Our robotics laboratory studies balance and foot placement in hopping.
We need a one-legged hopping robot that runs free on a laboratory floor, with no power or data cable to it.

1. Two robots a year, built by a prototype workshop. Tooling is limited to simple jigs and moulds that the shop makes itself, and one technician assembles each robot with hand tools.
2. It hops on the spot on a hard, dry indoor floor and clears it by 50 mm, for at least 7 s a run. It may cool between runs.
3. The leg's drive is rated at 55.5 V nominal and 310 W peak, all carried on board.
4. The leg's force, pushing or pulling, settles within 2 ms of a command.
5. The leg swings at least 25° forward, back and to each side of straight, within one hop's flight. Each hip axis gives 5.5 N m at its peak.
6. Dropped upright on its foot from 100 mm without power, no hard parts meet.
7. Mass: 2.8 kg at most, batteries included.
8. Upright with its leg fully out, it fits in 230 × 230 mm and 430 mm of height.
9. It can be carried in one hand, and tied to our slack overhead safety line. A caught fall pulls with 150 N.
10. It measures its leg length in steps of 0.1 mm or finer.
11. The foot carries two of our motion capture markers, facing forward: 9.5 mm balls on 15 mm adhesive bases.
12. Batteries come out for charging without tools.
13. One switch on the body stops the leg and the hip, even if the software hangs.

**Design reasoning**

**What one hop asks for**

A 50 mm hop leaves the floor at √(2 × 9.81 × 0.05) = 1.0 m/s and lasts 0.20 s in the air. I budget 2.49 kg, of which 0.23 kg is the foot and 2.26 kg rides above it. Lifting the upper mass by 50 mm takes 1.1 J, or 1.3 J with the foot, which is jerked off the floor at the end of the stroke. The structure has three load cases: 150 N up the leg at the bottom of a hop, 5.5 N m about either hip axis, and 150 N on the handle.

**Springs beside the motor, not behind it**

A ball screw of 10 mm lead would turn at 6,000 rpm at take-off and reverse in every stance. A voice coil has no gearing and only 3.2 mH / 10 ohm = 0.32 ms of lag. The one I choose is 31.8 × 76.2 mm with 63.5 mm of stroke and 5 N/A. At 55.5 V it draws 5.55 A and gives 28 N.

Alone it is too weak. Less the 22 N of weight, 6 N over the stroke is under 0.4 J, a hop of some 14 mm. Springs must therefore carry the bounce. In series with the motor, their whole force would pass through it, so they stand in parallel, one round each guide shaft.

Each spring has 1.4 mm wire, 14.3 mm outside diameter and 22 active turns, which gives 0.83 N/mm. Compressed from 110 to 42.3 mm it pushes with 56 N. With the coil, the leg gives 2 × 56 + 28 = 140 N. Over the stroke the pair stores ½ × 1.66 × (67.7² − 4.2²) = 3.8 J. The wire works at 1.16 × 8 × 56 × 12.9 / (π × 1.4³) = 780 MPa at the stop, so it is shot-peened and preset.

**Keeping the coil off the magnet**

The coil has 0.40 mm of air on each side. The magnet hangs in the shank's cup and the coil stands on the foot, so the guides alone keep them apart. Two shafts 82 mm apart run in lined plain bearings 40.5 mm long. Ball bearings would want hard steel shafts of 96 g each. Hard-anodised aluminium weighs 33 g, and foot mass costs energy at every take-off.

At full extension 5.5 N m at the hip is 22 N at the floor. About 140 mm up, at the bearings, that is 3.1 N m on two shafts, or 18 MPa. What bending, play and the nylon housings leave of the 0.40 mm gap is still to be worked out.

Rubber ends both strokes: a 5 mm ring under the magnet's rim, and 3 mm washers under collars on the shafts. An optical encoder on the shank reads a film strip on the foot, at 120 lines an inch.

**Two axes through one point**

Swinging 25° in 0.20 s means a peak of 250°/s and 44 rad/s². With shank and foot, 0.75 kg, taken at 0.15 m, this needs 0.74 N m. A smart servo with 5.5 N m stall and 348°/s still has about 1.5 N m at 250°/s.

Stacking two servos would add at least 40 mm of height and separate the axes. Instead both cases form one link. The pitch servo sits on the leg's axis and the roll servo stands behind it on a milled yoke. A small ball bearing opposite each horn carries the fork's other side.

Each fork is a bent 5052 sheet with five M2.5 screws in each leg, on half of a 22 mm circle. They take about 5,500 / (5 × 11) = 100 N each, and the outer two some 145 N, since half the circle is empty. At the weakest row of holes the leg fork, 1.9 mm thick, works at 29 MPa and the hip fork, 2.28 mm, at 24 MPa. The leg fork's back alone would twist at 3 × 5,500 / (28 × 1.9²) = 163 MPa in shear, past yield, so a 3 mm plate lies on it. Between the legs and the first screws both forks' sheets still carry the torque alone, the leg fork at those 163 MPa and the hip fork at 113 MPa, about its shear yield, so both need thicker sheet: 3 mm would bring them to 65 MPa.

**A body built round its batteries**

Five 11.1 V packs in series make 55.5 V. A sixth feeds the servos, so that their stall current cannot pull down the seventh, which feeds the controller. At 5.5 A, 1.3 Ah lasts 14 minutes, which is many runs.

A block of packs over the boards would bury them. Standing round the rim, the packs slide out sideways and leave the middle free. Their mass also resists the torso's counter-swing when the leg moves.

At 45° of roll the shafts' collars reach the tray's underside, 40 mm above the hip, so the floor has windows there. Two 8 mm ribs run over the hip fork to carry the front packs.

The handle's bar is 24 × 6.5 mm. Under 150 N over its 103 mm opening it works at no more than 23 MPa.

The packs' plugs, fuses and leads reach up to 96 mm above the tray's underside. A handle 45 mm high would have a plug on its grip and leads under it. This one is 95 mm high, which puts the bar's underside at 41 + 95 − 6.5 = 129.5 mm, 33 mm above the highest lead. Its upper legs are open channels, so the extra height costs only 14 g. A long key reaches its screws.

**Leads and the stop**

Five leads cross the hip in free loops and rise through two holes in the floor, where ties hold them to posts. The coil's lead is clipped at foot and shank, with a loop for the stroke between.

The stop switch opens a 5 mA loop. This blocks the coil's bridge and cuts both drive supplies without software. A guard on the driver board also ends a run after about 1 kJ of coil heat.

With that switch alone, whoever halts a runaway would have to reach for a robot that is still hopping. A radio receiver on the power board therefore keeps a transistor in the same loop closed only while a button on a hand transmitter is held down. Letting go opens the loop, and so does a lost signal, both without the controller's software. The controller must then end the run and start no other by itself; that software isn't shown here.

**Two a year**

Tray, lid, handle and leg housings are sintered in PA12, which needs no tool and takes bosses, clips and pockets as they come. It does not hold a bearing fit, so bores that must be parallel are milled afterwards in one set-up. Forks, fork plate and front frame are laser-cut aluminium. Shafts, collars, idler discs and axles are turned. Washers and bump ring are cut from rubber sheet. Only the foot pad needs a mould, in two parts with a flat split. The springs are coiled from music wire, and three circuit boards are etched and assembled. Motor, servos, bearings, packs, controller, sensors and radio are bought.

**Order of work**

The leg fork is screwed through the cup into the magnet first. The hip is then lowered into the fork and fastened, before the shafts hide its screws. The foot is pushed up through the bearings, the collars are set, and the pad is glued on once the coil runs free. The open torso goes on next, its leads are plugged in and tied, and the lid and packs follow. Two holes in the pad let a key reach the coil's screws later.

**Check against the brief**

1. Volume and tooling: met; jigs and one simple mould.
2. 50 mm hops for 7 s: to be tested. The coil can add about 1.8 J a push, against 1.3 J for the hop. The heat guard allows 1,000 / 7 = 143 W on average, and I expect about 11 s of hopping.
3. Supply: met, 55.5 V; 55.5² / 10 = 308 W, and more on a full charge.
4. Force response: about 1 ms to 95%; to be tested with the driver.
5. Swing: angles met, 40° forward, 30° back, 45° to each side. Peak torque met only from 11.1 V up, where the servos stall at 5.5 N m or more; a sagging pack gives less, so the lowest charge for a run is to be measured and set. Swing time to be tested.
6. Drop: not shown yet, even for a straight landing. The fall brings 22 × 0.1635 = 3.6 J and the springs take 3.8 J, a margin that slightly soft springs use up. What the rubber ring absorbs in its 3 mm of reserve is to be worked out, and the ring thickened if that is too little. The tall handle and the radio receiver are in this weight, and the drop is to be tested with them aboard.
7. Mass: met, 2.49 kg against 2.8 kg.
8. Size: met, about 205 mm square and 425 mm high over the handle, against 230 and 430 mm.
9. Handle and line: the grip is clear, with 129.5 − 96 = 33 mm for the fingers between bar and leads, and is to be tested in the hand. The bar holds 150 N by calculation, at 23 MPa against some 45 MPa for sintered PA12; its corners and the screws' inserts are to be tested. That includes a pull square to the handle, as when the robot has tipped over: it pries at each insert with 150 × 95 / (2 × 20) = 360 N, about twice what a handle of half the height would. Under the edges of the handle's feet, though, lies only the 2.5 mm lid. If it gives, the handle tips over the rims of the tray's posts, 5 mm from the screws, and the pull nears 150 × 95 / (2 × 5) = 1,425 N, so the lid is to be tested with the inserts. The tray first needs posts under those edges, which aren't drawn yet.
10. Leg length: met, 25.4 / 120 / 4 = 0.053 mm against 0.1 mm.
11. Markers: met, on the foot's front flanks, though the 15 mm bases overhang the 12.7 mm high flank by about 1 mm above and below.
12. Batteries: met, straps and plugs only.
13. Stop: to be tested; the loop is laid out to act without software.

The weak spots are my own trade-offs, and they stay open. Driven hard, the leg will probably bottom at each landing, push the torso with up to 450 N, three times the 150 N case, and shake it at up to 32 g. Before release, tray, forks and screws must be worked out for 450 N, and strengthened, or the coil's push limited, where they fail. Bottoming also needs testing before long use, and it leaves the springs little fatigue margin. The hip has no hard stops, only software limits; it needs rubber-faced stops on the yoke. The radio stop is to be tested too: how soon the receiver lets go, and whether it hears the transmitter steadily from between the packs and close to the coil's bridge. A signal lost in mid-run ends the run.

I won't release the robot before these points are closed and the grip and the radio stop have passed their tests.

design.py (build123d, millimetres) builds the pieces and their assembly, and ends with product, the parts list, where each made piece names the folder of its shop programs. Its other words: bodies: what moves as one, the first standing still; joins: how the copies of a body hold; joints: a tree, each at 0 in the pose drawn; stops: copies that meet at the end of a range; springs: their two ends; cables: drawn only; order: each copy with the way it comes from, and how far; show: about six seconds of the product at work; yearly: how many are made in a year; spec: the ratings, loads, sizes and flows of such a product; drives: what moves each axis; tools: tool points with their payload; balances: it walks, flies, swims or balances. Part 1 of 3:

FILE: design.py
"""One-legged hopping robot: battery torso, two-servo gimbal hip, and a leg with a voice coil in parallel with two springs."""

import math

from build123d import *


# ---- Axes and pose
STROKE = 63.5
ROLL_LIMIT = 45
SERVO_STALL = 5.5  # N m
PITCH_FORWARD, PITCH_BACK = 40, 30  # leg's swing from the torso's axis
LEAN, PITCH, ROLL, EXTENSION = 3, 21, -16, 4.5

# ---- Fasteners
M2_5_CLEAR, M3_CLEAR, M4_CLEAR = 2.7, 3.4, 4.5
M3_COARSE = 3.6  # ISO 273, for screws far apart in printed pieces
SMALL_TAPPER_CLEAR, SMALL_TAPPER_PILOT = 2.4, 1.7  # 2.2 screws for plastics
BOARD_HOLE, BOARD_PILOT = 3.2, 2.3  # 2.9 screws for plastics
INSERT_WALL = 0.5
LEAD_IN, BREAK = 0.5, 0.3

# ---- Voice coil
MAGNET_D, MAGNET_L = 31.8, 76.2
MAGNET_BORE, MAGNET_CORE, MAGNET_BACK = 26.6, 19.8, 4
MAGNET_SCREWS = [(x, y) for x in (-7, 7) for y in (-7, 7)]
COIL_D, COIL_BORE, COIL_L, COIL_BASE = 25.8, 20.6, 80, 8
COIL_SCREWS = [(-8, 0), (8, 0)]

# ---- Guides and springs
SHAFT_X, SHAFT_D, SHAFT_L, SHAFT_SUNK = 41, 9.48, 173, 11  # 3/8 in shafting, before its coat
SHAFT_SEAT = 9.525
SHAFT_THREAD, SHAFT_DRILLED = 8, 10.5  # M3 end screw
BUSH_BORE, BUSH_D, BUSH_L = 9.55, 15.875, 40.5  # 3/8 x 5/8 in long linear bearing
BUSH_SEAT = BUSH_D + 0.03  # both are bored in one set-up, so that the shafts share the side load
CIRCLIP_T, CIRCLIP_GROOVE, CIRCLIP_SLOT = 0.89, 14.94, 1  # ring and groove of a 5/8 in shaft, 0.035 and 0.588 x 0.039 in
CIRCLIP_SPAN, CIRCLIP_SEAT_D = 30.3, 23  # the bearing's grooves are 1.272 in over their outer flanks
SPRING_D, SPRING_WIRE, SPRING_COILS, SPRING_FREE = 14.3, 1.4, 22, 110  # 9/16 in; 0.83 N/mm, 730 MPa in a hop and 780 at the stop
COLLAR_D, COLLAR_H, COLLAR_SLIT, COLLAR_FLATS = 21, 9, 1, 19
COLLAR_SCREW_Y, COLLAR_SEAT_X, COLLAR_COUNTERBORE = -7.3, 3.5, 6
STOP_WASHER_D, RUBBER_T = 19, 3
BUMP_D, BUMP_T = 35, 5  # it can give 3 mm before anything hard meets
BUMP_GAP, TOE_RELIEF = (-60, 38), 1  # room for the coil's lead and the keeper's toe

# ---- Foot
CROSS_T, CROSS_R, CROSS_END_R, CROSS_WALL = 12.7, 20, 8.5, 3.2
CROSS_POCKET = (17.5, 33)
CROSS_FLOOR = 2  # under the pockets; it stiffens the arms
COIL_SUNK, LEAD_NOTCH, LEAD_NOTCH_ANGLE = 6, 5, -45
COIL_PLAY, COIL_FLOOR = 0.04, 2.9  # the coil's base is piloted in a seat that is bored with the shafts' sockets
SLEEVE_SEAT, COIL_COUNTERBORE = 5.03, 10.6  # the coil's screws clamp two steel sleeves, which dowel it and keep their load off the nylon
COIL_WASHER = (5, 10, 0.5)  # DIN 988
DISC_SPRING, DISC_SPRING_CONE = (5.2, 10, 0.4), 0.3  # DIN 2093 B 10; each sleeve presses one in by 0.2, which holds the coil on its floor with 195 N, warm or cold
LEAD_GRIP, LEAD_THROAT = 4.5, 1.9  # the coil's lead is pressed into a clip at each end of its loop
CLAMP_X, CLAMP_W, CLAMP_SLIT, CLAMP_NUT_SUNK = 50, 14, 1.2, 3
NOSE_W = 26
PAD_R = 21
PAD_SPIGOTS, PAD_SPIGOT_D, PAD_SPIGOT_L = [(0, -9), (0, 9)], 5, 3
PAD_KEY_HOLE = 3  # a 2 mm key reaches the coil's screws through the pad, to change the coil
STRIP_Y, STRIP_T, STRIP_X, STRIP_TICK = -26, 0.3, (-8.5, 6.5), 2.5
POST_X, POST_H = (3, 8.5), 107
POST_BEVEL = 3  # on the rib's top: the pitch servo swings 3 mm clear of post and strip even with the bump ring squashed by 3 mm
HOLDER_T, HOLDER_WEB_H, HOLDER_WEB_R = 5, 6, 2
NOSE_HOLE_AT, NOSE_HOLE = (9.5, -20), (3, 1)
POST_RIB, HOLDER_LEDGE_H = (1.8, 3.5), 2  # behind the strip's edge, and on top of the nose
HOLDER_PEG, HOLDER_PEG_D, HOLDER_PEG_L, HOLDER_PEG_PLAY = (-8, -7), 4, 3, 0.2
HOLDER_SCREWS = [(10.2, -3.2), (10.2, -9.5)]
MARKER_X, MARKER_BASE_D, MARKER_BASE_T, MARKER_D, MARKER_RISE = 28, 15, 2.5, 9.5, 6

# ---- Shank; heights count from the top of the cup
CUP_D, CUP_L, CUP_LID, CUP_PLAY = 37.5, 68.5, 3.6, 0.1
CUP_BLEND, CUP_PANEL, CUP_PANEL_Y, CUP_PANEL_R = 3, (26, 26), -19.5, 8
CUP_PILOT_D, PILOT_H, PILOT_PLAY = 8, 1.6, 0.3
DECK_TOP, DECK_H, DECK_R, BARREL_R, DECK_WALL = -6.5, 31.5, 20.5, 11, 3
DECK_POCKET = (21, 30.5)
BARREL_WINDOW = (16, 6)
GUARD_BOTTOM, GUARD_H, GUARD_T = -37, 13, 3.5
GUARD_ROOT, GUARD_FRONT, GUARD_BLEND = (33, -11), (13, -37), 4
LEAD_CLIP_AT, LEAD_CLIP_D, LEAD_CLIP_TURN = (15.5, -24), 5.5, 143  # inside the band
ENCODER_Z, ENCODER_X, ENCODER_SEAT_Y = -58, (-16, -1), -21
ENCODER_L, ENCODER_T, ENCODER_SCREW_X, ENCODER_SCREW_PITCH = 26.7, 10, -13, 20.8
ENCODER_PIN_Y = -23.5
EYE_AT, EYE_T, EYE_HOLE, EYE_SLIT = (-31, -20, -44.5), 3.5, (10, 6), 1.6
EYE_WALL, EYE_TURN = 2, 32
THERMO_X, THERMO_Z, THERMO_W, THERMO_L, THERMO_SCREW_Y = -24.5, -70, 15, 26, 4.5
KEEPER_ANGLE, KEEPER_W, KEEPER_R, KEEPER_TOP, KEEPER_TOE = 15, 8, 23, -50, 2.4
KEEPER_SETBACK = 1  # the printed toe ends this far outside the magnet's bore, clear of the winding

# ---- Forks
FORK_W, FORK_TIP, FORK_CORNER = 28, 4, 2
FORK_NOTCH, FORK_WINDOW, FORK_SMALL_HOLE = 8.2, (12, 5.5), 2.2
LEG_FORK_T, LEG_FORK_H, LEG_FORK_WINDOWS = 1.9, 67, (17, 27, 37, 47, 57)
HIP_FORK_T, HIP_FORK_H, HIP_FORK_WINDOWS = 2.28, 40, (18.5, 27.5)
HIP_FORK_SCREWS = [(x, y) for x in (-9.5, 9.5) for y in (-21.5, 64)]  # close to the legs, where the torque comes in
HIP_FORK_PEGS, PEG_D = [(0, 0), (0, 42)], 5
BRACE_H, BRACE_T, BRACE_END, BRACE_ARCH = 13.5, 3, 8.5, (23, 5)
FORK_PLATE, FORK_PLATE_T, FORK_PLATE_PLAY = (46, 24.6), 3.04, 0.2
BRACE_SCREWS = [(-18.3, -9.5), (18.3, -9.5)]
PLATE_SCREWS = [(x, -y) for x, y in BRACE_SCREWS]

# ---- Servos, MX-64 pattern: the output axis is z, the case hangs toward -y
SERVO_W, SERVO_TOP, SERVO_BOTTOM, SERVO_T = 40.2, 13, -48.1, 41
SERVO_LUGS_T, SERVO_LUG_T, SERVO_COVER_W = 34, 3.5, 27
SERVO_WAIST_W, SERVO_WAIST_BOTTOM = 35, -44
SERVO_SEAMS, SERVO_SEAM = (-8.5, 6.5), 0.4
CASE_SCREWS, CASE_SCREW_D, CASE_WELL = [(x, y) for x in (-16, 16) for y in (5.5, -39)], 3.2, (4, 1.5)
LUG_X, LUG_ROWS = 17.3, (-4, -26)
SIDE_PANEL, SIDE_PANELS_Z = (0.6, 12, 11.5), (-6.5, 6.5)  # depth, length and width of the two fields low on each side
SOCKET_Y, SOCKET_Z, SOCKET_DEPTH, SERVO_PLUG = -35, -4, 5, (8.5, 9.8, 4.8)
HORN_D, HORN_T, HORN_GAP, HORN_PCD, HORN_HOLES, HORN_HUB = 28, 4.5, 0.5, 22, 8, 8
IDLER_BEARING = (5, 13, 4)  # 695, shielded
IDLER_SEAT = IDLER_BEARING[1] - 0.01  # light press fit
IDLER_LIP, IDLER_LIP_D, AXLE_SHOULDER_D, AXLE_BORE = 0.5, 11, 7, 3.2
FRAME_T, FRAME_Y, FRAME_Z, EAR_TIP = 1.52, -25, (-29.5, 8), 13.8
CLINCH_HOLE, FRAME_WINDOW, FRAME_WINDOW_Z = 4.2, (18, 6), -21
YOKE_W, YOKE_Z, YOKE_BACK, YOKE_PLAY, YOKE_CORNER = 40, (-32, 2), 30, 0.05, 1
YOKE_RELIEF, YOKE_WINDOW_D, YOKE_THREAD = (28, 3.7), 22, 7

# ---- Torso; heights count from the tray's underside
PACK_L, PACK_T, PACK_H, PACK_GAP, PACK_PLAY = 75, 17, 35, 11, 0.5
PACK_END, PACK_END_SUNK, PACK_STOP_H = (11, 28), 0.4, 6
PACK_LEAD_X, PACK_LEAD_Y, BALANCE_LEAD_X = 34, 2.5, 30
BALANCE_PLUG, BALANCE_PLUG_X = (7.5, 12.3, 4), -8  # JST XH, four poles
TRAY_HALF, TRAY_CORNER, FLOOR_T = 96, 9, 3
WALL_IN, WALL_T, WALL_WINDOW, WALL_WINDOW_AT = 79, 2, (26, 21), 53
RIB_T, RIB_H, RIBS_X, RIBS_Y = 2, 6, (-44.5, 44.5), (-48, -16, 38, 64)  # clear of the sockets under the controller
SPINE_T, SPINES_X = 8, (-12, 12)  # the two ribs over the hip fork, which carry the front packs when the leg bottoms
CORNER_POSTS, CORNER_POST_D = [(x, y) for x in (-72, 72) for y in (-72, 72)], 10
COLLAR_WINDOW, COLLAR_WINDOW_X = (18, 28), 29  # the collars rise into these at full roll
CABLE_HOLE_AT, CABLE_HOLE_D = (53.5, 16), 14  # outside the collars' sweep
TIE_POST_X, TIE_POST_D, TIE_Z, TIE_W, TIE_T, TIE_HEAD = 62.5, 5.4, 6, 2.5, 1, 4
STRAP_W, STRAP_T, STRAP_SLOT, STRAP_AT = 14, 0.8, (16, 2.5), 26
LID_HALF, LID_T, LID_EDGE = 95, 2.5, 0.8
LID_OPENING, LID_OPENING_Y, LID_OPENING_R = (92, 100), 12, 22
LID_HOLES, LID_HOLE_D = [(-47, -53), (47, -53)], 30
LID_RING_AT, LID_RING_D, LID_RING_HOLE = (0, 60), 36, 18
LID_NOTCH = (30, 12)
LID_LIFT = 80  # the switches' leads have slack for this, so that a hand reaches their plugs under the lid
SWITCH_CUT, SWITCH_BLOCK, SWITCH_BLOCK_WALL = (19.2, 13), (24, 18, 7), 1.5
SWITCHES = [(0, -57, 0), (-59, 48, 90), (59, 48, 90)]  # logic, stop, servos: x, y, turn
HANDLE_L, HANDLE_W, HANDLE_H, HANDLE_BAR, HANDLE_LEG = 134, 24, 95, 6.5, 15.5  # leaves room for fingers between the bar and the packs' plugs and leads
HANDLE_SHOULDER, HANDLE_PAD, HANDLE_SEAT = (14, 17.5), (23, 40, 9), 11
HANDLE_SCREWS = [(-60, 0), (60, 0)]
HANDLE_BULGE, HANDLE_EDGE = 2.5, 1
HANDLE_SOLID = 23  # above this height the legs are channels
HANDLE_PINS, HANDLE_PIN_D = [(x, y) for x, _ in HANDLE_SCREWS for y in (-14, 14)], 4
HANDLE_PIN_PLAY, HANDLE_SLOT = 0.4, 1.2  # the left pins locate the handle; the right ones stand in slots along it
BOARD_Z, BOARD_T, BOARD_INSET, BOARD_BOSS_D = 11, 1.6, 4, 6.5
CONTROLLER, CONTROLLER_AT, CONTROLLER_Z = (130, 59), (0, -43), 12.5
IMU, IMU_AT = (36, 26), (0, 4)
DRIVER, DRIVER_AT = (78, 50), (-27, 49)
POWER, POWER_AT = (50, 50), (40, 49)
RADIO, RADIO_AT = (12, 26), (56.5, 50)  # on the power board, between its right-hand screws
HEADER_BOARD, HEADER_BOARD_AT = (92, 60), (0, -39)
DRIVER_SOCKETS = {"battery": (-12, 18), "coil": (8, 3), "control": (4, -20.5), "taps": (28, -10)}
POWER_SOCKETS = {"servo pack": (-8, 20), "roll servo": (-18, 4), "pitch servo": (2, 4), "logic pack": (3, -12.5), "controller": (-8, -20.5), "switches": (10, -20.5)}
LEAD_SOCKETS, LEAD_SOCKET_Y = {"encoder": -36, "driver": -17, "inertial module": 2, "power board": 18, "thermometer": 36}, 26.5  # along the header board's rear edge
HEADERS, HEADER_H = [(x, y) for x in (-30, 30) for y in (-21.59, 21.59)], 2.5  # two 40-pin BoosterPack sites, headers 1.7 in apart
HEADER_SOCKET = (25.4, 5, 8.5)  # 2 x 10, under the controller and under the header board
ENCODER_HEADER, IMU_HEADER = (-50, 14), (0, 7.5)
XT30_PITCH, VH_PITCH, PH_PITCH = 5, 3.96, 2
FUSE_HOLDER_D, FUSE_HOLDER_L = 10, 42  # in-line, for a 5 x 20 fuse
XT60_W, XT60_T, XT60_PITCH, XT60_PACK_L, XT60_HARNESS_L, XT60_SLEEVE = 16, 8, 7.2, 8, 16, 4

# ---- Wires
PACK_WIRE, POWER_WIRE = 3, 2  # silicone, 16 and 20 AWG
HIP_CABLE, SIGNAL_CABLE = 2.5, 2  # twisted fine-stranded cores, 22 and 28 AWG
DRIVER_CABLE, SENSE_WIRE = 3, 1.2  # twelve cores of 30 AWG; one of 26 AWG
PIN, PIN_L, PIN_PITCH, PLUG_GRIP, CRIMP_PLUG_L = 0.64, 6, 2.54, 0.04, 9
LATCH_W, LATCH_T, LATCH_Y, LATCH_L, LATCH_BARB = 5, 0.8, -3.6, 2.2, 0.4  # the crimp plug's latch, which also keys it
SOCKET_H = 10  # a mated plug's height over its board
LINE_D, LINE_X = 2, 38

# ---- Sizes that follow
HIP_Z = LEG_FORK_H + CUP_LID + MAGNET_L + BUMP_T  # hip above the coil housing at zero stroke
DECK_BOTTOM = DECK_TOP - DECK_H
DECK_MIDDLE = DECK_TOP - DECK_H / 2
BUSH_PROUD = (BUSH_L - DECK_H) / 2
CIRCLIP_SUNK = (DECK_H - CIRCLIP_SPAN) / 2
MAGNET_MOUTH = -CUP_LID - MAGNET_L
SPRING_FITTED = HIP_Z + EXTENSION - LEG_FORK_H + DECK_BOTTOM - BUSH_PROUD
STOP_Z = HIP_Z + STROKE - LEG_FORK_H + DECK_TOP + BUSH_PROUD  # stop washers above the coil housing
COIL_WASHER_Z = -COIL_SUNK - COIL_FLOOR
CROSS_TAPER = math.asin((CROSS_R - CROSS_END_R) / SHAFT_X)
MARKER_Y = -(CROSS_R - MARKER_X * math.sin(CROSS_TAPER)) / math.cos(CROSS_TAPER)
HORN_FACE = SERVO_T / 2 + HORN_GAP + HORN_T
ROLL_SERVO_Y = YOKE_BACK + SERVO_LUGS_T / 2
HIP_FORK_FRONT, HIP_FORK_REAR = FRAME_Y - HORN_GAP - HORN_T, ROLL_SERVO_Y + HORN_FACE
HIP_FORK_Y = (HIP_FORK_FRONT + HIP_FORK_REAR) / 2
FORK_SCREWS = [(HORN_PCD / 2 * math.cos(math.radians(a)), -HORN_PCD / 2 * math.sin(math.radians(a))) for a in range(0, 181, 360 // HORN_HOLES)]
ENCODER_SCREWS = [ENCODER_Z - ENCODER_SCREW_PITCH / 2, ENCODER_Z + ENCODER_SCREW_PITCH / 2]
WALL_OUT = WALL_IN + WALL_T
LID_Z = FLOOR_T + PACK_H + PACK_PLAY
LID_TOP = LID_Z + LID_T
HANDLE_TOP = LID_TOP + HANDLE_H
HEADER_BOARD_Z = CONTROLLER_Z + BOARD_T + HEADER_H + HEADER_SOCKET[2]
PACK_R = WALL_OUT + PACK_T / 2
PACK_AT = (PACK_L + PACK_GAP) / 2
# Side (0 front, 90 right, 180 back, 270 left), place along it, and turn that brings the leads to the middle
PACKS = [(side, at, turn) for side in (0, 90, 270) for at, turn in ((-PACK_AT, 0), (PACK_AT, 180))] + [(180, 0, 180)]
STRAPS = [(side, math.copysign(STRAP_AT, at) if at else 0) for side, at, _ in PACKS]

ON_BASE = (Align.CENTER, Align.CENTER, Align.MIN)
HANGING = (Align.CENTER, Align.CENTER, Align.MAX)


def corners(size, at=(0, 0)):
    """A board's four screws."""
    return [(at[0] + i * (size[0] / 2 - BOARD_INSET), at[1] + j * (size[1] / 2 - BOARD_INSET)) for i in (-1, 1) for j in (-1, 1)]


BOARD_SEATS = [(x, y, z) for size, at, z in ((CONTROLLER, CONTROLLER_AT, CONTROLLER_Z), (IMU, IMU_AT, BOARD_Z), (DRIVER, DRIVER_AT, BOARD_Z), (POWER, POWER_AT, BOARD_Z)) for x, y in corners(size, at)]


def on_side(side, along, out, z=0):
    """A place on one side of the torso."""
    return Rot(0, 0, side) * Pos(along, -out, z)


def lozenge(middle_r, end_r):
    """Plan of both leg housings: a circle round the coil, joined by tangent lines to one round each shaft."""
    lean = math.asin((middle_r - end_r) / SHAFT_X)
    s, c = math.sin(lean), math.cos(lean)
    with BuildSketch() as plan:
        with BuildLine():
            flank = Line((middle_r * s, middle_r * c), (SHAFT_X + end_r * s, end_r * c))
            ThreePointArc(flank @ 1, (SHAFT_X + end_r, 0), (SHAFT_X + end_r * s, -end_r * c))
            Line((SHAFT_X + end_r * s, -end_r * c), (middle_r * s, -middle_r * c))
            ThreePointArc((middle_r * s, -middle_r * c), (0, -middle_r), (-middle_r * s, -middle_r * c))
            Line((-middle_r * s, -middle_r * c), (-SHAFT_X - end_r * s, -end_r * c))
            ThreePointArc((-SHAFT_X - end_r * s, -end_r * c), (-SHAFT_X - end_r, 0), (-SHAFT_X - end_r * s, end_r * c))
            Line((-SHAFT_X - end_r * s, end_r * c), (-middle_r * s, middle_r * c))
            ThreePointArc((-middle_r * s, middle_r * c), (0, middle_r), flank @ 0)
        make_face()
    return plan.sketch


def lozenge_pockets(middle_r, end_r, wall, span):
    """The lightening pocket in each arm of a leg housing."""
    inside = lozenge(middle_r - wall, end_r - wall)
    with BuildSketch() as pockets:
        with Locations((-sum(span) / 2, 0), (sum(span) / 2, 0)):
            Rectangle(span[1] - span[0], 2 * middle_r)
        add(inside, mode=Mode.INTERSECT)
        fillet(pockets.vertices(), 2)
    return pockets.sketch


def rims(part, z, d):
    """The round edges of that diameter at that height."""
    return [e for e in part.edges().filter_by(GeomType.CIRCLE) if abs(e.radius - d / 2) < 0.01 and abs(e.arc_center.Z - z) < 0.01]


# ================================================================ Foot


def make_coil_housing():
    nose_y = STRIP_Y + STRIP_T / 2
    with BuildPart() as housing:
        extrude(lozenge(CROSS_R, CROSS_END_R), amount=CROSS_T, dir=(0, 0, -1))
        with Locations((0, nose_y / 2)):
            Box(NOSE_W, -nose_y, CROSS_T, align=HANGING)
        with BuildSketch(Plane.XZ):  # clamp ears
            with Locations((0, -CROSS_T / 2)):
                SlotCenterToCenter(2 * CLAMP_X, CROSS_T)
        extrude(amount=CLAMP_W / 2, both=True)
        extrude(lozenge_pockets(CROSS_R, CROSS_END_R, CROSS_WALL, CROSS_POCKET), amount=CROSS_T - CROSS_FLOOR, dir=(0, 0, -1), mode=Mode.SUBTRACT)
        Cylinder((COIL_D + COIL_PLAY) / 2, COIL_SUNK, align=HANGING, mode=Mode.SUBTRACT)
        chamfer(rims(housing, 0, COIL_D + COIL_PLAY), LEAD_IN)
        with Locations(NOSE_HOLE_AT):
            Cylinder(NOSE_HOLE[0] / 2, NOSE_HOLE[1], align=HANGING, mode=Mode.SUBTRACT)
        with Locations((-SHAFT_X, 0), (SHAFT_X, 0)):
            Cylinder(SHAFT_SEAT / 2, SHAFT_SUNK, align=HANGING, mode=Mode.SUBTRACT)
        chamfer(rims(housing, 0, SHAFT_SEAT), LEAD_IN)
        with Locations((-CLAMP_X, 0), (CLAMP_X, 0)):
            Box(2 * (CLAMP_X - SHAFT_X), CLAMP_SLIT, CROSS_T, align=HANGING, mode=Mode.SUBTRACT)
        clamps = [(-CLAMP_X, -CROSS_T / 2), (CLAMP_X, -CROSS_T / 2)]
        with BuildSketch(Plane.XZ):
            with Locations(*clamps):
                Circle(M4_CLEAR / 2)
        extrude(amount=CROSS_R, both=True, mode=Mode.SUBTRACT)
        with BuildSketch(Plane.XZ.offset(CLAMP_W / 2)):  # seats for the washers
            with Locations(*clamps):
                Circle(5)
        extrude(amount=3, mode=Mode.SUBTRACT)
        with BuildSketch(Plane.XZ.offset(CLAMP_NUT_SUNK - CLAMP_W / 2)):  # traps for ISO 4032 M4 nuts
            with Locations(*clamps):
                RegularPolygon(3.6, 6, major_radius=False, rotation=30)
        extrude(amount=-6, mode=Mode.SUBTRACT)
        with BuildSketch(Plane.YZ.rotated((0, 0, LEAD_NOTCH_ANGLE))):  # clip for the coil's lead
            with Locations((0, -LEAD_NOTCH / 2)):
                Circle(HIP_CABLE / 2)
                Rectangle(LEAD_THROAT, LEAD_NOTCH, align=(Align.CENTER, Align.MIN))
        extrude(amount=CROSS_R + LEAD_GRIP, mode=Mode.SUBTRACT)
        with Locations(Rot(0, 0, LEAD_NOTCH_ANGLE)):
            Box(CROSS_R + 3 - LEAD_GRIP, LEAD_NOTCH - 0.5, LEAD_NOTCH, align=(Align.MIN, Align.CENTER, Align.MAX), mode=Mode.SUBTRACT)
        with Locations(Rot(0, 0, KEEPER_ANGLE)):  # relief under the keeper's toe
            Box(KEEPER_R + 1, KEEPER_W + 2, TOE_RELIEF, align=(Align.MIN, Align.CENTER, Align.MAX), mode=Mode.SUBTRACT)
        with Locations(Plane((0, 0, -CROSS_T), z_dir=(0, 0, -1), x_dir=(1, 0, 0))):
            with Locations(*COIL_SCREWS):
                CounterBoreHole(SLEEVE_SEAT / 2, COIL_COUNTERBORE / 2, CROSS_T + COIL_WASHER_Z)
            with Locations((-SHAFT_X, 0), (SHAFT_X, 0)):
                Hole(M3_CLEAR / 2)
            with Locations(*PAD_SPIGOTS):
                Hole(PAD_SPIGOT_D / 2 + 0.1, PAD_SPIGOT_L + 0.5)
        chamfer(rims(housing, COIL_WASHER_Z, SLEEVE_SEAT), BREAK)
        for places, d, depth in ((HOLDER_SCREWS, SMALL_TAPPER_PILOT, 8.4), ([HOLDER_PEG], HOLDER_PEG_D + HOLDER_PEG_PLAY, HOLDER_PEG_L + 0.5)):
            with BuildSketch(Plane.XZ.offset(-nose_y)):
                with Locations(*places):
                    Circle(d / 2)
            extrude(amount=-depth, mode=Mode.SUBTRACT)
    return housing.part


def make_strip_holder():
    """Its back is y = 0. The strip lies against it, on the ledge and along the rib; ledge and peg locate it on the coil housing's nose."""
    with BuildPart() as holder:
        with BuildSketch(Plane.XZ):  # block
            with Locations((0, -CROSS_T / 2)):
                Rectangle(NOSE_W, CROSS_T)
        extrude(amount=HOLDER_T)
        chamfer(holder.edges().filter_by(Axis.Z).group_by(Axis.Y)[0].sort_by(Axis.X)[0], 2)
        with BuildSketch(Plane.XZ) as post:
            Polygon((STRIP_X[0], 0), (POST_X[1], 0), (POST_X[1], POST_H), (POST_X[0], POST_H), (POST_X[0], HOLDER_WEB_H), (STRIP_X[0], HOLDER_WEB_H), align=None)
            fillet(post.vertices().group_by(Axis.Y)[1], 4)
        extrude(amount=HOLDER_T)
        chamfer(holder.faces().sort_by(Axis.Z)[-1].edges().sort_by(Axis.Y)[0], 1)
        front = holder.faces().sort_by(Axis.Y)[0].edges()
        fillet([e for e in front if e.center().Z > 0 and e.center().X < POST_X[0] + 0.1 and e.center().Z < POST_H - 2], HOLDER_WEB_R)
        with Locations((POST_X[1], 0)):
            Box(*POST_RIB, POST_H, align=(Align.MAX, Align.MIN, Align.MIN))
        chamfer(holder.faces().sort_by(Axis.Z)[-1].edges().sort_by(Axis.Y)[-1], POST_BEVEL)
        Box(NOSE_W, POST_RIB[1], HOLDER_LEDGE_H, align=(Align.CENTER, Align.MIN, Align.MIN))
        Box(NOSE_W, HOLDER_T / 2, HOLDER_LEDGE_H, align=(Align.CENTER, Align.MAX, Align.MIN))
        Box(NOSE_W, STRIP_T, CROSS_T, align=(Align.CENTER, Align.MIN, Align.MAX))  # land
        with BuildSketch(Plane.XZ):
            with Locations(HOLDER_PEG):
                Circle(HOLDER_PEG_D / 2)
        extrude(amount=-STRIP_T - HOLDER_PEG_L)
        chamfer(holder.edges().filter_by(GeomType.CIRCLE).sort_by(Axis.Y)[-1], LEAD_IN)
        with BuildSketch(Plane.XZ):
            with Locations(*HOLDER_SCREWS):
                Circle(SMALL_TAPPER_CLEAR / 2)
        extrude(amount=HOLDER_T, both=True, mode=Mode.SUBTRACT)
    return holder.part


def make_code_strip():
    with BuildPart() as strip:
        with BuildSketch(Plane.XZ):
            with Locations((STRIP_X[0], HOLDER_LEDGE_H)):
                Rectangle(STRIP_X[1] - STRIP_X[0], POST_H - HOLDER_LEDGE_H, align=Align.MIN)
        extrude(amount=STRIP_T / 2, both=True)
        with BuildSketch(Plane.XZ.offset(STRIP_T / 2)):
            with Locations((STRIP_X[0] + 2.8, POST_H / 2 + 3)):
                with GridLocations(0, STRIP_TICK, 1, 39):
                    Rectangle(3.6, 0.7)
        extrude(amount=-STRIP_T / 3, mode=Mode.SUBTRACT)
    return strip.part


def make_foot_pad():
    with BuildPart() as pad:
        with BuildSketch(Plane.XZ):
            with BuildLine():
                CenterArc((0, 0), PAD_R, 270, 90)
                Polyline((PAD_R, 0), (0, 0), (0, -PAD_R))
            make_face()
        revolve(axis=Axis.Z)
        with Locations(*COIL_SCREWS):
            Hole(PAD_KEY_HOLE / 2)
        with Locations(*PAD_SPIGOTS):
            Cone(PAD_SPIGOT_D / 2, PAD_SPIGOT_D / 2 - 0.2, PAD_SPIGOT_L, align=ON_BASE)
    return pad.part


def make_guide_shaft():
    with BuildPart() as shaft:
        Cylinder(SHAFT_D / 2, SHAFT_L, align=ON_BASE)
        chamfer(shaft.edges().filter_by(GeomType.CIRCLE), LEAD_IN)
        Cylinder(3 / 2, SHAFT_THREAD, align=ON_BASE, mode=Mode.SUBTRACT)
        Cylinder(2.5 / 2, SHAFT_DRILLED, align=ON_BASE, mode=Mode.SUBTRACT)
    return shaft.part


def make_leg_spring():
    with BuildPart() as spring:
        Cylinder(SPRING_D / 2, SPRING_FITTED, align=ON_BASE)
        Hole(SPRING_D / 2 - SPRING_WIRE)
    return spring.part


def make_stop_collar():
    with BuildPart() as collar:
        Cylinder(COLLAR_D / 2, COLLAR_H)
        Hole(SHAFT_SEAT / 2)
        chamfer(collar.edges().filter_by(GeomType.CIRCLE), BREAK)
        Box(COLLAR_FLATS, COLLAR_D + 1, COLLAR_H + 1, mode=Mode.INTERSECT)
        with Locations((0, -COLLAR_D / 2)):
            Box(COLLAR_SLIT, COLLAR_D, COLLAR_H, mode=Mode.SUBTRACT)
        for start, length, d in ((0, -COLLAR_D, 3), (0, COLLAR_D, M3_CLEAR), (COLLAR_SEAT_X, COLLAR_D, COLLAR_COUNTERBORE)):  # thread, clearance, head
            with BuildSketch(Plane.YZ.offset(start)):
                with Locations((COLLAR_SCREW_Y, 0)):
                    Circle(d / 2)
            extrude(amount=length, mode=Mode.SUBTRACT)
    return collar.part


def stop_washer_plan():
    with BuildSketch() as plan:
        Circle(STOP_WASHER_D / 2)
        Circle(SHAFT_SEAT / 2 + 0.1, mode=Mode.SUBTRACT)
    return plan.sketch


def make_stop_washer():
    with BuildPart() as washer:
        extrude(stop_washer_plan(), amount=RUBBER_T)
    return washer.part


def bump_ring_plan():
    with BuildSketch() as plan:
        Circle(BUMP_D / 2)
        Circle(MAGNET_BORE / 2, mode=Mode.SUBTRACT)
        Polygon((0, 0), *[(BUMP_D * math.cos(math.radians(a)), BUMP_D * math.sin(math.radians(a))) for a in BUMP_GAP], align=None, mode=Mode.SUBTRACT)
    return plan.sketch


def make_bump_ring():
    with BuildPart() as ring:
        extrude(bump_ring_plan(), amount=BUMP_T)
    return ring.part


def make_moving_coil():
    with BuildPart() as coil:
        Cylinder(COIL_D / 2, COIL_L, align=ON_BASE)
        with Locations((0, 0, COIL_BASE)):
            Cylinder(COIL_BORE / 2, COIL_L, align=ON_BASE, mode=Mode.SUBTRACT)
        chamfer(rims(coil, COIL_L, COIL_D), LEAD_IN)
        with Locations(Rot(0, 0, LEAD_NOTCH_ANGLE) * Pos(COIL_D / 2, 0, COIL_BASE)):  # the winding's return runs in this groove
            Box(1, 1.2, COIL_L, align=ON_BASE, mode=Mode.SUBTRACT)
        with Locations(*COIL_SCREWS):
            Cylinder(1.5, 6.5, align=ON_BASE, mode=Mode.SUBTRACT)
    return coil.part


def make_disc_spring():
    """Unloaded; its outer edge stands on z = 0."""
    bore, outside, thickness = DISC_SPRING
    with BuildPart() as disc:
        with BuildSketch(Plane.XZ):
            Polygon((outside / 2, 0), (outside / 2, thickness), (bore / 2, DISC_SPRING_CONE + thickness), (bore / 2, DISC_SPRING_CONE), align=None)
        revolve(axis=Axis.Z)
    return disc.part


def make_marker_base():
    with BuildPart() as base:
        Cylinder(MARKER_BASE_D / 2, MARKER_BASE_T, align=ON_BASE)
        chamfer(rims(base, MARKER_BASE_T, MARKER_BASE_D), 1)
        Cylinder(1.5, MARKER_RISE, align=ON_BASE)
    return base.part


def make_marker_ball():
    with BuildPart() as ball:
        with Locations((0, 0, MARKER_RISE)):
            Sphere(MARKER_D / 2)
        split(bisect_by=Plane.XY.offset(MARKER_BASE_T))
        Cylinder(1.5, MARKER_RISE, align=ON_BASE, mode=Mode.SUBTRACT)
    return ball.part


# ================================================================ Shank


def guard_band():
    """The band round the code strip, blended into the deck at both ends."""
    (rx, ry), (fx, fy) = GUARD_ROOT, GUARD_FRONT
    deck, flare = lozenge(DECK_R, BARREL_R), lozenge(DECK_R + GUARD_BLEND, BARREL_R + GUARD_BLEND)
    with BuildSketch() as plan:
        Polygon((-rx, ry), (-fx, fy), (fx, fy), (rx, ry), align=None)
        fillet(plan.vertices().group_by(Axis.Y)[0], 6)
        Polygon((-rx + 1.3 * GUARD_T, ry), (-fx + GUARD_T / 2, fy + GUARD_T), (fx - GUARD_T / 2, fy + GUARD_T), (rx - 1.3 * GUARD_T, ry), align=None, mode=Mode.SUBTRACT)
        add(deck)
        roots = [v for v in plan.vertices() if DECK_R < abs(v.X) < rx and v.Y < ry].copy()
        fillet([v for v in roots if abs(v.X) > rx - GUARD_T], GUARD_BLEND)
    with BuildPart() as gussets:
        loft([flare.moved(Pos(0, 0, GUARD_H - 1)), deck.moved(Pos(0, 0, GUARD_H - 1 + GUARD_BLEND))])
        extrude(plan.sketch, amount=GUARD_H + GUARD_BLEND, dir=(0, 0, 1), mode=Mode.INTERSECT)
    with BuildPart() as band:
        extrude(plan.sketch, amount=GUARD_H, dir=(0, 0, 1))
        chamfer(band.faces().sort_by(Axis.Z)[-1].outer_wire().edges() + band.faces().sort_by(Axis.Z)[0].outer_wire().edges(), 1)
        add(gussets.part)
        with Locations(LEAD_CLIP_AT):  # the coil's lead is anchored here, clear of the strip's post
            Cylinder(LEAD_CLIP_D / 2, GUARD_H, align=ON_BASE)
        with BuildSketch():
            with Locations(Pos(LEAD_CLIP_AT) * Rot(0, 0, LEAD_CLIP_TURN)):
                Circle(HIP_CABLE / 2)
                Rectangle(LEAD_CLIP_D / 2 + 0.1, LEAD_THROAT, align=(Align.MIN, Align.CENTER))
        extrude(amount=GUARD_H, mode=Mode.SUBTRACT)
    return band.part


def cup_blend():
    """The fillet between cup and deck, which runs out at the deck's edge."""
    flat = lozenge(DECK_R - 1, BARREL_R - 1)
    with BuildPart() as blend:
        with BuildSketch(Plane.XZ):
            Rectangle(CUP_D / 2 + CUP_BLEND, CUP_BLEND, align=Align.MIN)
            with Locations((CUP_D / 2 + CUP_BLEND, CUP_BLEND)):
                Circle(CUP_BLEND, mode=Mode.SUBTRACT)
        revolve(axis=Axis.Z)
        extrude(flat, amount=CUP_BLEND, dir=(0, 0, 1), mode=Mode.INTERSECT)
    return blend.part


def make_body_housing():
    band, blend = guard_band(), cup_blend()
    with BuildPart() as housing:
        extrude(lozenge(DECK_R, BARREL_R).moved(Pos(0, 0, DECK_TOP)), amount=DECK_H, dir=(0, 0, -1))
        fillet(housing.edges().group_by(Axis.Z)[0] + housing.edges().group_by(Axis.Z)[-1], 1)
        Cylinder(CUP_D / 2, CUP_L, align=HANGING)
        fillet(rims(housing, 0, CUP_D), 2)
        Cylinder(CUP_PILOT_D / 2, PILOT_H, align=ON_BASE)
        chamfer(rims(housing, PILOT_H, CUP_PILOT_D), LEAD_IN)
        add(blend.moved(Pos(0, 0, DECK_TOP)))
        add(band.moved(Pos(0, 0, GUARD_BOTTOM)))
        with BuildSketch(Plane.XZ.offset(-CUP_PANEL_Y)) as panel:  # raised panel behind the strip
            with Locations((0, -CUP_L)):
                Rectangle(*CUP_PANEL, align=(Align.CENTER, Align.MIN))
            fillet(panel.vertices().group_by(Axis.Y)[0], CUP_PANEL_R)
        extrude(amount=CUP_PANEL_Y / 2)
        with BuildSketch(Plane.XZ.offset(-ENCODER_SEAT_Y)):  # encoder's boss
            with Locations((ENCODER_SCREW_X, ENCODER_Z)):
                SlotCenterToCenter(ENCODER_SCREW_PITCH, 8, rotation=90)
        extrude(amount=-13)
        with BuildSketch(Plane.XY.offset(EYE_AT[2])):  # eye for the encoder's cable
            with Locations(Pos(EYE_AT[:2]) * Rot(0, 0, EYE_TURN) * Pos(-EYE_HOLE[1] / 2, 0)):
                with Locations((-EYE_WALL, 0)):
                    RectangleRounded(math.hypot(*EYE_AT[:2]), EYE_HOLE[1] + 2 * EYE_WALL, EYE_WALL, align=(Align.MIN, Align.CENTER))
                RectangleRounded(*EYE_HOLE, 1, align=(Align.MIN, Align.CENTER), mode=Mode.SUBTRACT)
                with Locations((EYE_HOLE[0] - EYE_WALL, 0)):
                    Rectangle(EYE_SLIT, EYE_HOLE[1], align=(Align.CENTER, Align.MAX), mode=Mode.SUBTRACT)  # takes the lead with its plugs on
        extrude(amount=EYE_T)
        with BuildSketch(Plane.YZ.offset(THERMO_X)):  # thermometer's tab
            with Locations((0, THERMO_Z + 2)):
                RectangleRounded(THERMO_W, 12, 2)
        extrude(amount=11)
        with Locations((0, 0, -CUP_LID)):
            Cylinder((MAGNET_D + CUP_PLAY) / 2, MAGNET_L, align=HANGING, mode=Mode.SUBTRACT)
        with Locations((0, 0, -CUP_L)):
            Cone((MAGNET_D + CUP_PLAY) / 2 + LEAD_IN, MAGNET_D / 2 - LEAD_IN, 2 * LEAD_IN + CUP_PLAY / 2, align=ON_BASE, mode=Mode.SUBTRACT)
        with Locations(*MAGNET_SCREWS):
            Hole(M3_CLEAR / 2, CUP_LID)
        extrude(lozenge_pockets(DECK_R, BARREL_R, DECK_WALL, DECK_POCKET).moved(Pos(0, 0, DECK_TOP)), amount=DECK_H, dir=(0, 0, -1), mode=Mode.SUBTRACT)
        with Locations((-SHAFT_X, 0, DECK_MIDDLE), (SHAFT_X, 0, DECK_MIDDLE)):
            Cylinder(BUSH_SEAT / 2, DECK_H, mode=Mode.SUBTRACT)
            with Locations((0, 0, -DECK_H / 2), (0, 0, DECK_H / 2)):  # seats for the circlips
                Cylinder(CIRCLIP_SEAT_D / 2, 2 * CIRCLIP_SUNK, mode=Mode.SUBTRACT)
        chamfer(rims(housing, DECK_TOP - CIRCLIP_SUNK, BUSH_SEAT), BREAK)
        for x, out in [(s * SHAFT_X, way) for s in (-1, 1) for way in ((0, -1, 0), (0, 1, 0), (s, 0, 0))]:  # windows in the barrels
            with BuildSketch(Plane((x, 0, DECK_MIDDLE), x_dir=(0, 0, 1), z_dir=out)):
                SlotOverall(*BARREL_WINDOW)
            extrude(amount=BARREL_R + 2, mode=Mode.SUBTRACT)
        with BuildSketch(Plane.XZ):  # cable window of the left pocket
            with Locations((-sum(DECK_POCKET) / 2, GUARD_BOTTOM + GUARD_H + 5.5)):
                RectangleRounded(8, 9, 2)
        extrude(amount=DECK_R, mode=Mode.SUBTRACT)
        with BuildSketch(Plane.XZ.offset(-ENCODER_SEAT_Y)):
            with Locations(*[(ENCODER_SCREW_X, z) for z in ENCODER_SCREWS]):
                Circle(2.5 / 2 + INSERT_WALL)
        extrude(amount=-5.5, mode=Mode.SUBTRACT)
        with BuildSketch(Plane.YZ.offset(THERMO_X)):
            with Locations((-THERMO_SCREW_Y, THERMO_Z), (THERMO_SCREW_Y, THERMO_Z)):
                Circle(SMALL_TAPPER_PILOT / 2)
        extrude(amount=6.2, mode=Mode.SUBTRACT)
    return housing.part


def make_magnet_keeper():
    toe, waist, tip = MAGNET_MOUTH - 0.1, MAGNET_D / 2 + 0.2, MAGNET_BORE / 2 + KEEPER_SETBACK
    with BuildPart() as keeper:
        with BuildSketch(Plane.XZ) as side:
            Polygon((tip, toe - KEEPER_TOE), (KEEPER_R, toe - KEEPER_TOE), (KEEPER_R, KEEPER_TOP), (tip, KEEPER_TOP), align=None)
            fillet(side.vertices().group_by(Axis.X)[-1], 3)
        extrude(amount=KEEPER_W / 2, both=True)
        fillet([e for face in keeper.faces().filter_by(Axis.Y) for e in face.edges() if e.center().X > tip + 1], 1)
        for bottom, r in ((-CUP_L - 0.2, CUP_D / 2 + 0.03), (toe, waist)):  # hollowed to the cup and to the magnet body
            with Locations((0, 0, bottom)):
                Cylinder(r, CUP_L, align=ON_BASE, mode=Mode.SUBTRACT)
    return keeper.part


def make_magnet_body():
    with BuildPart() as body:
        Cylinder(MAGNET_D / 2, MAGNET_L, align=HANGING)
        chamfer(rims(body, 0, MAGNET_D), LEAD_IN)
        with BuildSketch(Plane.XY.offset(-MAGNET_BACK)):  # air gap
            Circle(MAGNET_BORE / 2)
            Circle(MAGNET_CORE / 2, mode=Mode.SUBTRACT)
        extrude(amount=-MAGNET_L, mode=Mode.SUBTRACT)
        with Locations(*MAGNET_SCREWS):
            Hole(1.5, MAGNET_BACK)
    return body.part


def make_linear_bearing():
    with BuildPart() as bearing:
        Cylinder(BUSH_D / 2, BUSH_L)
        Hole(BUSH_BORE / 2)
        chamfer(bearing.edges().filter_by(GeomType.CIRCLE), BREAK)
        for way in (-1, 1):
            with BuildSketch(Plane.XY.offset(way * CIRCLIP_SPAN / 2)):
                Circle(BUSH_D)
                Circle(CIRCLIP_GROOVE / 2, mode=Mode.SUBTRACT)
            extrude(amount=way * CIRCLIP_SLOT, mode=Mode.SUBTRACT)
    return bearing.part


def make_circlip():
    inner, back, lug, gap, wide, hole = CIRCLIP_GROOVE / 2, 2, 3.3, 3.3, 3.2, 1.2
    across = (gap + wide) / 2
    with BuildPart() as ring:
        with BuildSketch() as flat:
            with Locations((0, 0.2 * back)):
                Circle(inner + 0.8 * back)
            with Locations((-across, -0.6 * inner), (across, -0.6 * inner)):
                Rectangle(wide, inner + lug, align=(Align.CENTER, Align.MAX))
            Circle(inner + lug, mode=Mode.INTERSECT)
            Circle(inner, mode=Mode.SUBTRACT)
            Rectangle(gap, inner + 2 * lug, align=(Align.CENTER, Align.MAX), mode=Mode.SUBTRACT)
            fillet(flat.vertices(), 0.15 * back)
            down = math.sqrt((inner + lug - hole) ** 2 - across**2)
            with Locations((-across, -down), (across, -down)):
                Circle(hole / 2, mode=Mode.SUBTRACT)
        extrude(amount=CIRCLIP_T)
    return ring.part


def latch_slot():
    """What a crimp plug's host leaves free for its latch; the plug's mouth is z = 0."""
    outer, inner, catch, floor = LATCH_Y - 0.05, LATCH_Y + LATCH_T + LATCH_BARB + 0.1, 0.05 - LATCH_L / 2, -LATCH_L - 0.1
    with BuildPart() as slot:
        with BuildSketch(Plane.YZ):
            Polygon((inner, 0), (outer, 0), (outer, catch), (outer - LATCH_BARB, catch), (outer - LATCH_BARB, floor), (inner, floor), align=None)
        extrude(amount=LATCH_W / 2 + 0.1, both=True)
    return slot.part


def make_encoder():
    (left, right), half, slot = ENCODER_X, ENCODER_L / 2, latch_slot()
    with BuildPart() as encoder:
        with BuildSketch(Plane.XZ.offset(-ENCODER_SEAT_Y)) as face:
            Polygon((left, -half), (right - 8, -half), (right, 6 - half), (right, half - 6), (right - 8, half), (left, half), align=None)
            fillet(face.vertices().group_by(Axis.X)[0], 2)
            with Locations(*[(ENCODER_SCREW_X, z - ENCODER_Z) for z in ENCODER_SCREWS]):
                Circle(M2_5_CLEAR / 2, mode=Mode.SUBTRACT)
        extrude(amount=ENCODER_T)
        with Locations((STRIP_X[0] - 1, STRIP_Y)):  # the strip's slot
            Box(12, 1.8, ENCODER_L, align=(Align.MIN, Align.CENTER, Align.CENTER), mode=Mode.SUBTRACT)
        with BuildSketch(Plane.XZ.offset(ENCODER_T - ENCODER_SEAT_Y)):  # aligning recesses
            with Locations((right - 6.5, -8.5), (right - 6.5, 8.5)):
                Circle(1.1)
        extrude(amount=-1, mode=Mode.SUBTRACT)
        with BuildSketch(Plane.YZ.offset(left)):
            with Locations((ENCODER_PIN_Y, 0)):
                with GridLocations(0, PIN_PITCH, 1, 5):
                    Rectangle(PIN, PIN)
        extrude(amount=-PIN_L)
        add(slot.moved(Location(Plane((left, ENCODER_PIN_Y, 0), x_dir=(0, 0, 1), z_dir=(-1, 0, 0)))), mode=Mode.SUBTRACT)
    return encoder.part


def make_crimp_plug():
    with BuildPart() as plug:
        Box(5 * PIN_PITCH - 0.1, 4, CRIMP_PLUG_L, align=ON_BASE)
        with GridLocations(PIN_PITCH, 0, 5, 1):
            Box(PIN - PLUG_GRIP, PIN - PLUG_GRIP, PIN_L + 0.5, align=ON_BASE, mode=Mode.SUBTRACT)
        with BuildSketch(Plane.YZ):  # latch; a finger presses it in to free the plug
            inner, root = LATCH_Y + LATCH_T, CRIMP_PLUG_L - 1.5
            Polygon((0, CRIMP_PLUG_L), (LATCH_Y, CRIMP_PLUG_L), (LATCH_Y, -LATCH_L / 2), (LATCH_Y - LATCH_BARB, -LATCH_L / 2), (LATCH_Y, -LATCH_L), (inner, -LATCH_L), (inner, root), (0, root), align=None)
        extrude(amount=LATCH_W / 2, both=True)
    return plug.part


def make_thermometer():
    """The sensor's can looks along -z; y runs up the leg from the screws."""
    with BuildPart() as module:
        with BuildSketch():
            with Locations((0, BOARD_INSET - THERMO_L / 2)):
                RectangleRounded(THERMO_W, THERMO_L, 1.5)
            with Locations((-THERMO_SCREW_Y, 0), (THERMO_SCREW_Y, 0)):
                Circle(SMALL_TAPPER_CLEAR / 2, mode=Mode.SUBTRACT)
            with Locations((0, -12)):
                with GridLocations(THERMO_W - 4, PIN_PITCH, 2, 2):  # spare pads
                    Circle(0.5, mode=Mode.SUBTRACT)
        extrude(amount=BOARD_T)
        with Locations((0, -15, BOARD_T)):
            with PolarLocations(PIN_PITCH, 4, 45):  # the can's soldered pins
                Cone(0.9, 0.3, 1.2, align=ON_BASE)
        with Locations((0, -20, BOARD_T)):
            with GridLocations(4, 0, 3, 1):  # capacitor and pull-ups
                Box(2, 1.25, 0.9, align=ON_BASE)
        with Locations((0, -15)):
            Cylinder(4.1, 4.1, align=HANGING)  # TO-39
        with Locations((0, -7, BOARD_T)):
            Box(11, 6, 4.5, align=ON_BASE)  # four-pole socket
    return module.part


# ================================================================ Forks and thigh


def fork_leg_cuts(windows):
    """What is cut from a fork's leg: the horn's axis is the origin, the tip points to +y."""
    with BuildSketch() as cuts:
        with Locations((0, FORK_TIP)):
            SlotCenterToCenter(2 * FORK_TIP, FORK_NOTCH, rotation=90)
        Polygon((0, FORK_TIP - FORK_NOTCH / 2 - 1), (FORK_NOTCH / 2 + 2, FORK_TIP + 1), (-FORK_NOTCH / 2 - 2, FORK_TIP + 1), align=None)  # lead-in for the hub
        with Locations(*FORK_SCREWS):
            Circle(M2_5_CLEAR / 2)
        with Locations(*[(0, -at) for at in windows]):
            RectangleRounded(*FORK_WINDOW, 1.5)
        with Locations(*[(x, -(a + b) / 2) for a, b in (windows[:2], windows[-2:]) for x in (-10, 10)]):
            Circle(FORK_SMALL_HOLE / 2)
    return cuts.sketch


def channel(inside, height, width, thickness, radius):
    """A sheet U: its back lies on z = 0, its legs stand at both ends of x."""
    with BuildPart() as bent:
        with BuildSketch(Plane.XZ) as side:
            Rectangle(inside + 2 * thickness, height, align=(Align.CENTER, Align.MIN))
            with Locations((0, thickness)):
                Rectangle(inside, height, align=(Align.CENTER, Align.MIN), mode=Mode.SUBTRACT)
            fillet(side.vertices().group_by(Axis.Y)[1], radius)
            fillet(side.vertices().group_by(Axis.Y)[0], radius + thickness)
        extrude(amount=width / 2, both=True)
        fillet(bent.edges().filter_by(Axis.X).group_by(Axis.Z)[-1], FORK_CORNER)
    return bent.part

def fork(inside, height, thickness, windows, back_holes):
    blank, cuts = channel(inside, height + FORK_TIP, FORK_W, thickness, thickness), fork_leg_cuts(windows)
    with BuildPart() as bent:
        add(blank)
        with BuildSketch(Plane((0, 0, height), x_dir=(0, 1, 0), z_dir=(1, 0, 0))):
            add(cuts)
        extrude(amount=inside, both=True, mode=Mode.SUBTRACT)
        for x, y, d in back_holes:
            with Locations((x, y)):
                Hole(d / 2, thickness)
    return bent.part


LEG_FORK_HOLES = [(0, 0, CUP_PILOT_D + PILOT_PLAY)] + [(*p, M3_CLEAR) for p in MAGNET_SCREWS] + [(*p, M2_5_CLEAR) for p in BRACE_SCREWS + PLATE_SCREWS]
HIP_FORK_HOLES = [(y - HIP_FORK_Y, x, M3_CLEAR) for x, y in HIP_FORK_SCREWS] + [(y - HIP_FORK_Y, x, PEG_D + PILOT_PLAY) for x, y in HIP_FORK_PEGS]


def make_leg_fork():
    return fork(2 * HORN_FACE, LEG_FORK_H, LEG_FORK_T, LEG_FORK_WINDOWS, LEG_FORK_HOLES)


def make_hip_fork():
    return fork(HIP_FORK_REAR - HIP_FORK_FRONT, HIP_FORK_H, HIP_FORK_T, HIP_FORK_WINDOWS, HIP_FORK_HOLES)


def fork_plate_plan():
    with BuildSketch() as plan:
        RectangleRounded(*FORK_PLATE, FORK_CORNER)
        with Locations(*MAGNET_SCREWS):
            Circle(M3_CLEAR / 2, mode=Mode.SUBTRACT)
    return plan.sketch


def make_fork_plate():
    """Takes the pitch torque from the corners of the fork's back to the magnet's screws"""
    with BuildPart() as plate:
        extrude(fork_plate_plan(), amount=FORK_PLATE_T)
        for places, d in ((BRACE_SCREWS, M2_5_CLEAR), (PLATE_SCREWS, 2.5)):
            with Locations(*places):
                Hole(d / 2)
    return plate.part


def make_fork_brace():
    half, front = HORN_FACE - 0.3, -FORK_W / 2
    with BuildPart() as brace:
        with BuildSketch(Plane.XZ.offset(-front)) as face:
            Rectangle(2 * half, BRACE_H, align=(Align.CENTER, Align.MIN))
            fillet(face.vertices().group_by(Axis.Y)[0], LEG_FORK_T + 0.3)
            RectangleRounded(BRACE_ARCH[0], 2 * BRACE_ARCH[1], 4, mode=Mode.SUBTRACT)
        extrude(amount=-BRACE_END)
        with BuildSketch():  # scoop that lets the key reach the magnet's screws
            with Locations((0, front + BRACE_T + BRACE_END)):
                RectangleRounded(BRACE_ARCH[0] + 5, 2 * BRACE_END, 4)
        extrude(amount=BRACE_H, mode=Mode.SUBTRACT)
        Box(FORK_PLATE[0] + 2 * FORK_PLATE_PLAY, FORK_PLATE[1] + 2 * FORK_PLATE_PLAY, FORK_PLATE_T, align=ON_BASE, mode=Mode.SUBTRACT)  # rebate for the plate
        with Locations(*BRACE_SCREWS):
            Cylinder(2.5 / 2 + INSERT_WALL, FORK_PLATE_T + 5, align=ON_BASE, mode=Mode.SUBTRACT)
    return brace.part


def make_servo_case():
    def outline(width, top, bottom, corner):
        with BuildSketch() as plan:
            with Locations((0, (top + bottom) / 2)):
                Rectangle(width, top - bottom)
            chamfer(plan.vertices(), corner)
        return plan.sketch

    lugs = outline(SERVO_W, SERVO_TOP, SERVO_BOTTOM, 5)
    waist = outline(SERVO_WAIST_W, SERVO_TOP, SERVO_WAIST_BOTTOM, 4)
    cover = outline(SERVO_COVER_W, SERVO_TOP - 1, SERVO_WAIST_BOTTOM + 2, 4)
    seam = outline(SERVO_W, SERVO_TOP + 1, SERVO_BOTTOM, 1) - offset(waist, -SERVO_SEAM)
    with BuildPart() as case:
        extrude(cover, amount=SERVO_T / 2, both=True)
        chamfer(case.edges().group_by(Axis.Z)[0] + case.edges().group_by(Axis.Z)[-1], 1)
        extrude(waist, amount=SERVO_LUGS_T / 2, both=True)
        for z in SERVO_SEAMS:  # where front, middle and back of the case meet
            extrude(seam.moved(Pos(0, 0, z)), amount=SERVO_SEAM / 2, both=True, mode=Mode.SUBTRACT)
        for way in (-1, 1):
            extrude(lugs.moved(Pos(0, 0, way * SERVO_LUGS_T / 2)), amount=SERVO_LUG_T, dir=(0, 0, -way))
        with Locations(*[(x, y) for x in (-LUG_X, LUG_X) for y in LUG_ROWS], (-11, SERVO_BOTTOM + 2.8), (11, SERVO_BOTTOM + 2.8)):
            Cylinder(M2_5_CLEAR / 2, SERVO_T, mode=Mode.SUBTRACT)
        for face in (Plane.XY, Plane.XY.rotated((0, 180, 0))):  # the case screws in their wells
            with Locations(face.offset(SERVO_LUGS_T / 2)):
                with Locations(*CASE_SCREWS):
                    Cylinder(CASE_WELL[0] / 2, CASE_WELL[1], align=HANGING, mode=Mode.SUBTRACT)
            with BuildSketch(face.offset(SERVO_LUGS_T / 2 - 0.2)):
                with Locations(*CASE_SCREWS):
                    Circle(CASE_SCREW_D / 2)
                    Rectangle(2, 0.5, mode=Mode.SUBTRACT)
                    Rectangle(0.5, 2, mode=Mode.SUBTRACT)
            extrude(amount=-CASE_WELL[1])
        with Locations((0, -29, -SERVO_T / 2), (0, -29, SERVO_T / 2)):  # label fields
            Box(19, 16, 0.8, mode=Mode.SUBTRACT)
        with Locations(*[(way * SERVO_WAIST_W / 2, SOCKET_Y, z) for way in (-1, 1) for z in SIDE_PANELS_Z]):
            Box(2 * SIDE_PANEL[0], *SIDE_PANEL[1:], mode=Mode.SUBTRACT)
        with Locations((0, 0, SERVO_T / 2)):
            Hole(HORN_HUB / 2 + 0.03, 8.2)
        with Locations((0, 0, -SERVO_T / 2)):  # the idler's thread
            Cylinder(1.5, 6.5, align=ON_BASE, mode=Mode.SUBTRACT)
        with Locations((-SERVO_WAIST_W / 2, SOCKET_Y, SOCKET_Z), (SERVO_WAIST_W / 2, SOCKET_Y, SOCKET_Z)):  # bus sockets
            Box(2 * SOCKET_DEPTH, *SERVO_PLUG[1:], mode=Mode.SUBTRACT)
    return case.part


def make_servo_horn():
    with BuildPart() as horn:
        with Locations((0, 0, HORN_FACE)):
            Cylinder(HORN_D / 2, HORN_T, align=HANGING)
            chamfer(horn.edges().filter_by(GeomType.CIRCLE), BREAK)
            with PolarLocations(HORN_PCD / 2, HORN_HOLES):
                Hole(2.5 / 2)
            Cylinder(HORN_HUB / 2, HORN_T + HORN_GAP + 8, align=HANGING)  # output shaft
            Cylinder(HORN_HUB / 2, 1.5, align=ON_BASE)
            Cylinder(2.6, 3, align=ON_BASE)  # centre screw
        with BuildSketch(Plane.XY.offset(HORN_FACE + 3)):
            RegularPolygon(1.25, 6, major_radius=False)
        extrude(amount=-1.5, mode=Mode.SUBTRACT)
    return horn.part


def make_servo_plug():
    with BuildPart() as plug:
        Box(SERVO_PLUG[0], SERVO_PLUG[1] + PLUG_GRIP, SERVO_PLUG[2] + PLUG_GRIP, align=(Align.MIN, Align.CENTER, Align.CENTER))
        chamfer(plug.edges().group_by(Axis.X)[0], LEAD_IN)
    return plug.part


def make_servo_yoke():
    """Its ears straddle the pitch servo; the roll servo's lugs stand on its back."""
    low, high = YOKE_Z
    with BuildPart() as yoke:
        with Locations((0, EAR_TIP, low)):
            Box(YOKE_W, YOKE_BACK - EAR_TIP, high - low, align=(Align.CENTER, Align.MIN, Align.MIN))
        fillet(yoke.edges().filter_by(Axis.Y), YOKE_CORNER)
        with Locations((0, SERVO_W / 2, low)):
            Box(SERVO_LUGS_T + YOKE_PLAY, SERVO_W, high - low, align=(Align.CENTER, Align.MAX, Align.MIN), mode=Mode.SUBTRACT)
        chamfer(yoke.edges().filter_by(Axis.Z).group_by(Axis.Y)[0].sort_by(Axis.X)[1:3], LEAD_IN)
        with Locations((0, YOKE_BACK, low)):
            Box(*YOKE_RELIEF, high - low, align=(Align.CENTER, Align.MAX, Align.MIN), mode=Mode.SUBTRACT)
        with BuildSketch(Plane.XZ):
            with Locations((0, (low + high) / 2)):
                Circle(YOKE_WINDOW_D / 2)
        extrude(amount=-YOKE_BACK, mode=Mode.SUBTRACT)
        with BuildSketch(Plane.XZ.offset(-YOKE_BACK)):
            with Locations(*[(x, z) for x in (-LUG_X, LUG_X) for z in LUG_ROWS]):
                Circle(2.5 / 2)
        extrude(amount=YOKE_THREAD, mode=Mode.SUBTRACT)
        for way, d in ((1, M2_5_CLEAR), (-1, 2.5)):  # one ear is clear, the other tapped
            with BuildSketch(Plane.YZ):
                with Locations(*[(LUG_X, z) for z in LUG_ROWS]):
                    Circle(d / 2)
            extrude(amount=way * YOKE_W, mode=Mode.SUBTRACT)
    return yoke.part


FRAME_H, FRAME_W, FRAME_MID = -FRAME_Y - EAR_TIP, FRAME_Z[1] - FRAME_Z[0], sum(FRAME_Z) / 2
FRAME_EAR_HOLES = [(FRAME_MID - z, -FRAME_Y - LUG_X) for z in LUG_ROWS]


def frame_back_cuts():
    with BuildSketch() as cuts:
        with Locations((0, FRAME_MID)):
            Circle(CLINCH_HOLE / 2)
        with Locations((0, FRAME_MID - FRAME_WINDOW_Z)):
            RectangleRounded(*FRAME_WINDOW, 2)
    return cuts.sketch
